Moulders running cold-runner injection moulds need a replaceable sprue bushing: the inlet that takes melt from the machine's nozzle to the runner at the parting line. It is a wear part, bought from stock and changed by a toolroom fitter with hand tools, from the nozzle side. It is a middle-priced product. Buyers compare prices, but a leaking or sticking inlet stops the machine, so function comes before the last saving.

On every shot the nozzle presses against the bushing, melt passes through, and the plastic left inside freezes. That plastic must pull out whole with the moulding. The bushing must stay put when the nozzle draws back. Only unfilled plastics are run.

The mould and machine already exist, so their sizes are fixed.

| Item | Target or limit |
|---|---|
| Yearly volume | 3,000 |
| Nozzle | Ball end R10, hole 2.5 to 3 mm |
| Nozzle force | 20 kN each shot, no leak |
| Melt pressure | 1,000 bar; factor on yield at least 1.5 without help from the plates |
| Temperatures | Melt 180 to 300 °C, mould 20 to 90 °C |
| Bore in plates | 14 H7, mouth chamfered 1 mm at 45° |
| Recess on nozzle side | 40 mm diameter, 10 mm deep; nothing may stand out of it |
| Recess floor to parting line | 64 mm, bushing to end flush |
| Fixing points | Two M4 tapped holes, opposite, on 25 mm centres |
| Screws | ISO 4762 M4, class 12.9, head 7 × 4 mm |
| Runner | 6 mm wide; the melt passage must not be narrower where it meets it |
| Surface touching the frozen plastic | Ra 0.8 µm or better |

**Design reasoning**

**What loads the inlet**

Three things act on this part. The nozzle pushes with 20 kN towards the parting line. The melt pushes outwards at 1,000 bar, which is 100 MPa. The melt also pushes the bushing back towards the nozzle, and that is the load the screws must hold if the nozzle leaves early. On top of these, the frozen plastic has to let go every shot.

The mould fixes much of the outline: a shank in a 14 H7 bore, a shoulder on the recess floor, and 64 mm from there to the parting line. My choices are the head, the seat, the passage, the steel and the way it is made.

**One piece or two**

A 14 mm shank under a wide head wastes bar. A 36 mm round 73 mm long weighs about 580 g (π × 18² × 73 mm³ at 7.85 g/cm³), and the finished part weighs 124 g. The alternative is a separate disc pressed onto a 14 mm rod. Over a 9 mm length that joint has π × 14 × 9 = 396 mm² of surface. To carry 20 kN at a friction of 0.15 it needs 20,000 / (0.15 × 396) = 337 MPa of grip, so in practice it needs a shoulder or a weld as well. I accept the chips and turn head and shank from one bar. Forging would save steel, but dies are hard to justify for 3,000 a year of one size.

**The head around two screws**

The tapped holes sit 12.5 mm from the axis. A screw head left on the face would stand 4 mm up. With a 9 mm head that makes 13 mm in a 10 mm recess, and the nozzle's ball would strike it too. So the screws are sunk in counterbores 8 mm across and 4.5 mm deep, which puts them 0.5 mm below the face. The clearance holes are 4.8 mm, so the shank does the locating and the screws only clamp.

The counterbores reach 16.5 mm from the axis. A 33 mm head would let them break out of the rim. At 35 mm there is 1 mm of wall, 0.7 mm at the face where the edge is chamfered, and the head comes out of 36 mm stock bar. The 9 mm thickness leaves 4.5 mm of steel under the screws and 1 mm to spare in the recess.

The nozzle's force leaves through the underside. Between the plate's chamfered bore mouth and the head's own chamfer, less the four holes, about 650 mm² bears, so the pressure is 20,000 / 650 = 31 MPa. The head shears most just outside the shank, where the seat's edge and the root fillet leave about 9 mm of height: 20,000 / (π × 14.2 × 9) = 50 MPa. The screws carry none of this.

The root fillet is R0.8. It reaches 0.8 mm along each face, and the plate's 1 mm chamfer clears it, so the head sits flat.

A plain head would give the fitter nothing to pull by. It lies 1 mm down in the recess, and the bushing would have to be tapped out from the parting side with the mould open. So two M4 threads go through the head on the same 25 mm circle, a quarter turn from the bolt holes, where a jacking screw meets plain recess floor. About 3 mm of steel is left towards the seat and towards the rim. An M4 × 20 screw reaches 20 − 9 = 11 mm past the underside, which lifts the head clear of the 10 mm recess.

**Sealing on a ball**

The seat is a sphere of R11 for the R10 nozzle. With equal radii, a nozzle slightly over size would ride on the outer edge and leave a gap at the inlet for plastic to fill. One millimetre more makes the first contact fall right at the inlet. A much larger radius would narrow the contact and raise its pressure.

The seat is 3 mm deep at its pole and 15.1 mm across at the face, which leaves 0.95 mm to the counterbores. At 4 mm deep the mouth would be 17 mm across and would leave almost no wall.

The contact is severe. I estimate that under full force it spreads to a ring about 5.5 mm across outside a 3.5 mm inlet. That is 14 mm², so the mean is about 1,400 MPa, and the width is still to be tested. Quenched and tempered C45 yields at 430 MPa, so an untreated seat would be crushed. Hardened to 54 HRC it yields at about 1,750 MPa.

I therefore harden only the seat, by induction, 12 mm across and 3.5 mm deep. I estimate that the stress falls to the core's yield a little over 3 mm down. The hard zone stops 2.5 mm short of the counterbores, which keeps their thin walls out of the quench. Tool steel hardened throughout would also protect the bore, but unfilled plastics don't need that and it costs more.

**A passage that lets go**

The inlet is 3.5 mm, which is 0.5 to 1 mm over the nozzle's hole, so no undercut freezes behind it. From there the bore widens towards the runner, so a very short pull frees the whole cone at once.

The angle is settled at both ends:

- **2° included** gives an outlet of 5.9 mm, narrower than the runner.
- **3°** gives 7.2 mm.
- **4°** gives 8.4 mm, which adds about a quarter to the plastic left in the bore and gives a thicker plug to freeze.
- **5°** gives 9.6 mm and leaves only 2.2 mm of wall.

I take 3°. The wall is thinnest at the outlet: 3.58 mm inside radius, 7.0 mm outside. Hoop stress there is 100 × (7.0² + 3.58²) / (7.0² − 3.58²) = 171 MPa. Combined with the 100 MPa of pressure on the surface, the von Mises stress is about 237 MPa, a factor of 1.8. The same sum at 5° gives about 1.3, which fails.

The tip is flat and its edges stay sharp, because a chamfer there would fill with flash.

**Holding against push-back**

Full pressure over the outlet gives 40 mm² × 100 MPa = 4 kN. A 6 mm runner crossing the whole tip adds roughly 6 × 6.8 = 41 mm², so the worst case is about 8 kN. The nozzle holds that with 20 kN. Without the nozzle, two M4 screws of class 12.9 have a proof load of 17 kN together.

**Fit in the plates**

I make the shank 14 g6, which gives 0.006 to 0.035 mm of play in the H7 bore. A k6 shank would centre more closely but could need driving in. For a part changed with hand tools I prefer the slip fit.

The length under the head is 64 +0.05/0 mm. A proud tip can be taken down, but a short one leaves a step, so all the tolerance lies on the long side.

**Making 3,000 a year**

The part runs in batches from 36 mm tempered bar:

1. Turn the shank side and rough the bore with stepped drills.
2. Turn the nozzle side and drill the inlet through.
3. Mill the bolt holes and the seat, and drill and tap the jacking holes.
4. Harden and temper the seat.
5. Spark-erode the taper from the tip with a tapered electrode.
6. Grind shank, shoulder and rim in one holding, then the tip, face and seat.
7. Polish the bore lengthwise to Ra 0.4 µm, then wash and oil.

This asks for one straight cone, open at its wide end, with a hole right through for flushing. It also asks for stock drill sizes and a root fillet that the wheel's corner can form.

Erosion is the expensive step. I estimate about 50 minutes a piece, or some 2,500 machine hours a year. Our shop has no taper reamer. The shank is soft, so a reamer used at the first turning could replace the erosion without changing the shape. It is the first tool to buy.

**Fitting**

There is nothing to assemble and no bought part to add; the screws belong to the mould. The fitter checks seat and inlet against the nozzle, cleans the bore, slides the shank in from the nozzle side, lines up the holes and tightens both screws evenly. If the tip is proud of the parting line, it is stoned flush by hand, 0.05 mm at most in 64 mm plates. For removal, the screws come out and two M4 × 20 screws from the toolroom are turned evenly into the head's threads. They lift the head out of the recess, and the bushing is drawn out by hand.

**Check against the brief**

- **Volume:** met only if the eroder is free for about 2,500 hours a year, more than one shift. That isn't shown; otherwise the taper reamer must come first.
- **Nozzle match:** met, R11 on R10 and a 3.5 mm inlet over a 2.5 to 3 mm hole.
- **20 kN without leaking:** to be tested. The mean contact stress is below yield, but the sharp inlet lip sees more and will bed in slightly on first use. Metal pushed into the bore would hold the plastic, so the lip's stress has to be worked out and, if too high, the seat radius brought nearer R10.
- **1,000 bar:** met cold, factor 1.8 at the thinnest wall. Not shown hot: the steel must still yield above 1.5 × 237 = 356 MPa at the bore's working temperature.
- **Temperatures:** to be tested. The seat is tempered at 180 °C, and a 300 °C nozzle could soften it slowly if the plates cool it poorly. On a 90 °C seat the touching faces start near (300 + 90) / 2 = 195 °C. If the worked-out running temperature stays above 180 °C, the seat needs another steel.
- **Plate bore:** met for size, 14 g6 and a fillet inside the chamfer. Up to 0.035 mm can open to the runner on one side; if thin melts flash there, the fit must be closer.
- **Recess:** met, 35 mm diameter and 9 mm high, screws below the face.
- **Flush tip:** to be checked in each mould. At 64 +0.05/0 mm under the head, the tip is never short in 64 mm plates, and any error can be stoned off. The brief gives the plates no tolerance, though, and in deeper ones the tip could be short and leave a step. The buyer has to give that tolerance before the length is settled.
- **Fixing points and screws:** met, two holes on 25 mm centres; 17 kN proof load against about 8 kN.
- **Runner:** met, 7.2 mm outlet against 6 mm.
- **Surface:** Ra 0.4 µm specified for the bore, to be measured. The tip under the runner needs 0.8 µm too, even after stoning.
- **Clean pull-out:** to be tested with each plastic.
- **Hand-tool change from the nozzle side:** met for fitting and removal. Two M4 threads in the head jack the bushing out from the nozzle side. The tip is still checked, and stoned if proud, from the parting side, so the full change is missed until the length suits the plates unstoned.
- **Price:** not costed; the eroded taper is the weak spot, to be priced against a reamed one before release.

The soft bore is a deliberate limit. Glass-filled plastics would wear it and call for a tool-steel bushing.

design.py (build123d, millimetres) builds the pieces and their assembly, and ends with product, the parts list, where each made piece names the folder of its shop programs. Its other words: order: each copy with the way it comes from, and how far; stands: false if it is held, hung or bolted down; mounted: what a wall, door or bench holds; part_of: the larger machine; yearly: how many are made in a year; spec: the ratings, loads, sizes and flows of such a product.

FILE: design.py
"""Sprue bushing, C type: the inlet of a cold-runner injection mould."""
from math import radians, tan

from build123d import *


LENGTH = 73             # head, and 64 +0.05/0 to the parting line
HEAD_D = 35
HEAD_T = 9
HEAD_CHAMFER = 0.5      # underside of the head
FACE_CHAMFER = 0.3      # nozzle side of the head
SHANK_D = 14 - 0.01     # ISO 286 14 g6, for an H7 bore in the mould plates
ROOT_R = 0.8

SEAT_R = 11             # 1 over the radius of an R10 machine nozzle
SEAT_DEPTH = 3
INLET_D = 3.5           # 0.5 to 1 over the nozzle's hole
TAPER = 3               # degrees included, widening to the runner, polished lengthwise

BOLTS = 2
BOLT_CIRCLE = 25
BOLT_HOLE_D = 4.8       # ISO 273 coarse, for M4
CBORE_D = 8             # DIN 974-1, sinks the head of an ISO 4762 M4 screw
CBORE_DEPTH = 4.5
JACK_HOLE_D = 3.3       # tapped M4 through the head, to jack the bushing out
BOLT_ANGLE = 32


def bore_radius(z):
    """Radius of the sprue bore at z from the nozzle face."""
    return INLET_D / 2 + (z - SEAT_DEPTH) * tan(radians(TAPER / 2))


def make_sprue_bushing():
    """Nozzle face on z = 0, shank along +z."""
    with BuildPart() as bushing:
        # Head and shank round the tapered bore; the tip stays sharp against flash
        with BuildSketch(Plane.XZ) as section:
            Polygon((bore_radius(0), 0), (HEAD_D / 2, 0), (HEAD_D / 2, HEAD_T), (SHANK_D / 2, HEAD_T),
                    (SHANK_D / 2, LENGTH), (bore_radius(LENGTH), LENGTH), align=None)
            fillet(section.vertices().group_by(Axis.Y)[1].sort_by(Axis.X)[0], ROOT_R)
            face_corner, underside_corner = section.vertices().group_by(Axis.X)[-1].sort_by(Axis.Y)
            chamfer(underside_corner, HEAD_CHAMFER)
            chamfer(face_corner, FACE_CHAMFER)
            # Spherical nozzle seat, induction-hardened
            with Locations((0, SEAT_DEPTH - SEAT_R)):
                Circle(SEAT_R, mode=Mode.SUBTRACT)
        revolve(axis=Axis.Z)
        # Bolt holes, counterbored from the nozzle face
        with Locations(Plane.XY.rotated((180, 0, 0))), PolarLocations(BOLT_CIRCLE / 2, BOLTS):
            CounterBoreHole(BOLT_HOLE_D / 2, CBORE_D / 2, CBORE_DEPTH)
        # Jacking threads, a quarter turn from the bolt holes
        with Locations(Plane.XY.rotated((180, 0, 0))), PolarLocations(BOLT_CIRCLE / 2, BOLTS, 90):
            Hole(JACK_HOLE_D / 2)
    return bushing.part


if __name__ == "__main__":
    assembly = Compound(children=[
        Location((0, 0, HEAD_D / 2), (90 - BOLT_ANGLE, 90, 0)) * make_sprue_bushing(),  # Sprue bushing-1
    ])

product = {
    "name": "Injection mould sprue bushing",
    "yearly": 3000,
    "pieces": {"Sprue bushing": {"folder": "sprue_bushing", "material": "steel C45", "finish": "steel"}},
    "order": [{"put": ["Sprue bushing-1"]}],
    "part_of": "injection mould",
    "stands": False,
    "mounted": ["Sprue bushing-1"],  # on the mould plate, by two M4 screws that belong to the mould
    "spec": {
        "size": [LENGTH, HEAD_D, HEAD_D],
        "grams": 124,
        "mates": [["Sprue bushing-1", f"sprue seat R{SEAT_R}"], ["Sprue bushing-1", "shank 14 g6"],
                  ["Sprue bushing-1", f"PCD {BOLT_CIRCLE}"]],
        "loads": [
            {"on": "Sprue bushing-1", "newtons": 20000, "way": [1, 0, 0],  # nozzle contact force
             "at": [SEAT_DEPTH, 0, HEAD_D / 2]},
            {"in": "Sprue bushing-1", "bar": 1000},  # melt pressure
        ],
        "flows": [{"of": "plastic melt", "bar": 1000, "bore": INLET_D,
                   "in": [SEAT_DEPTH + 1, 0, HEAD_D / 2], "out": [LENGTH - 1, 0, HEAD_D / 2]}],
    },
}
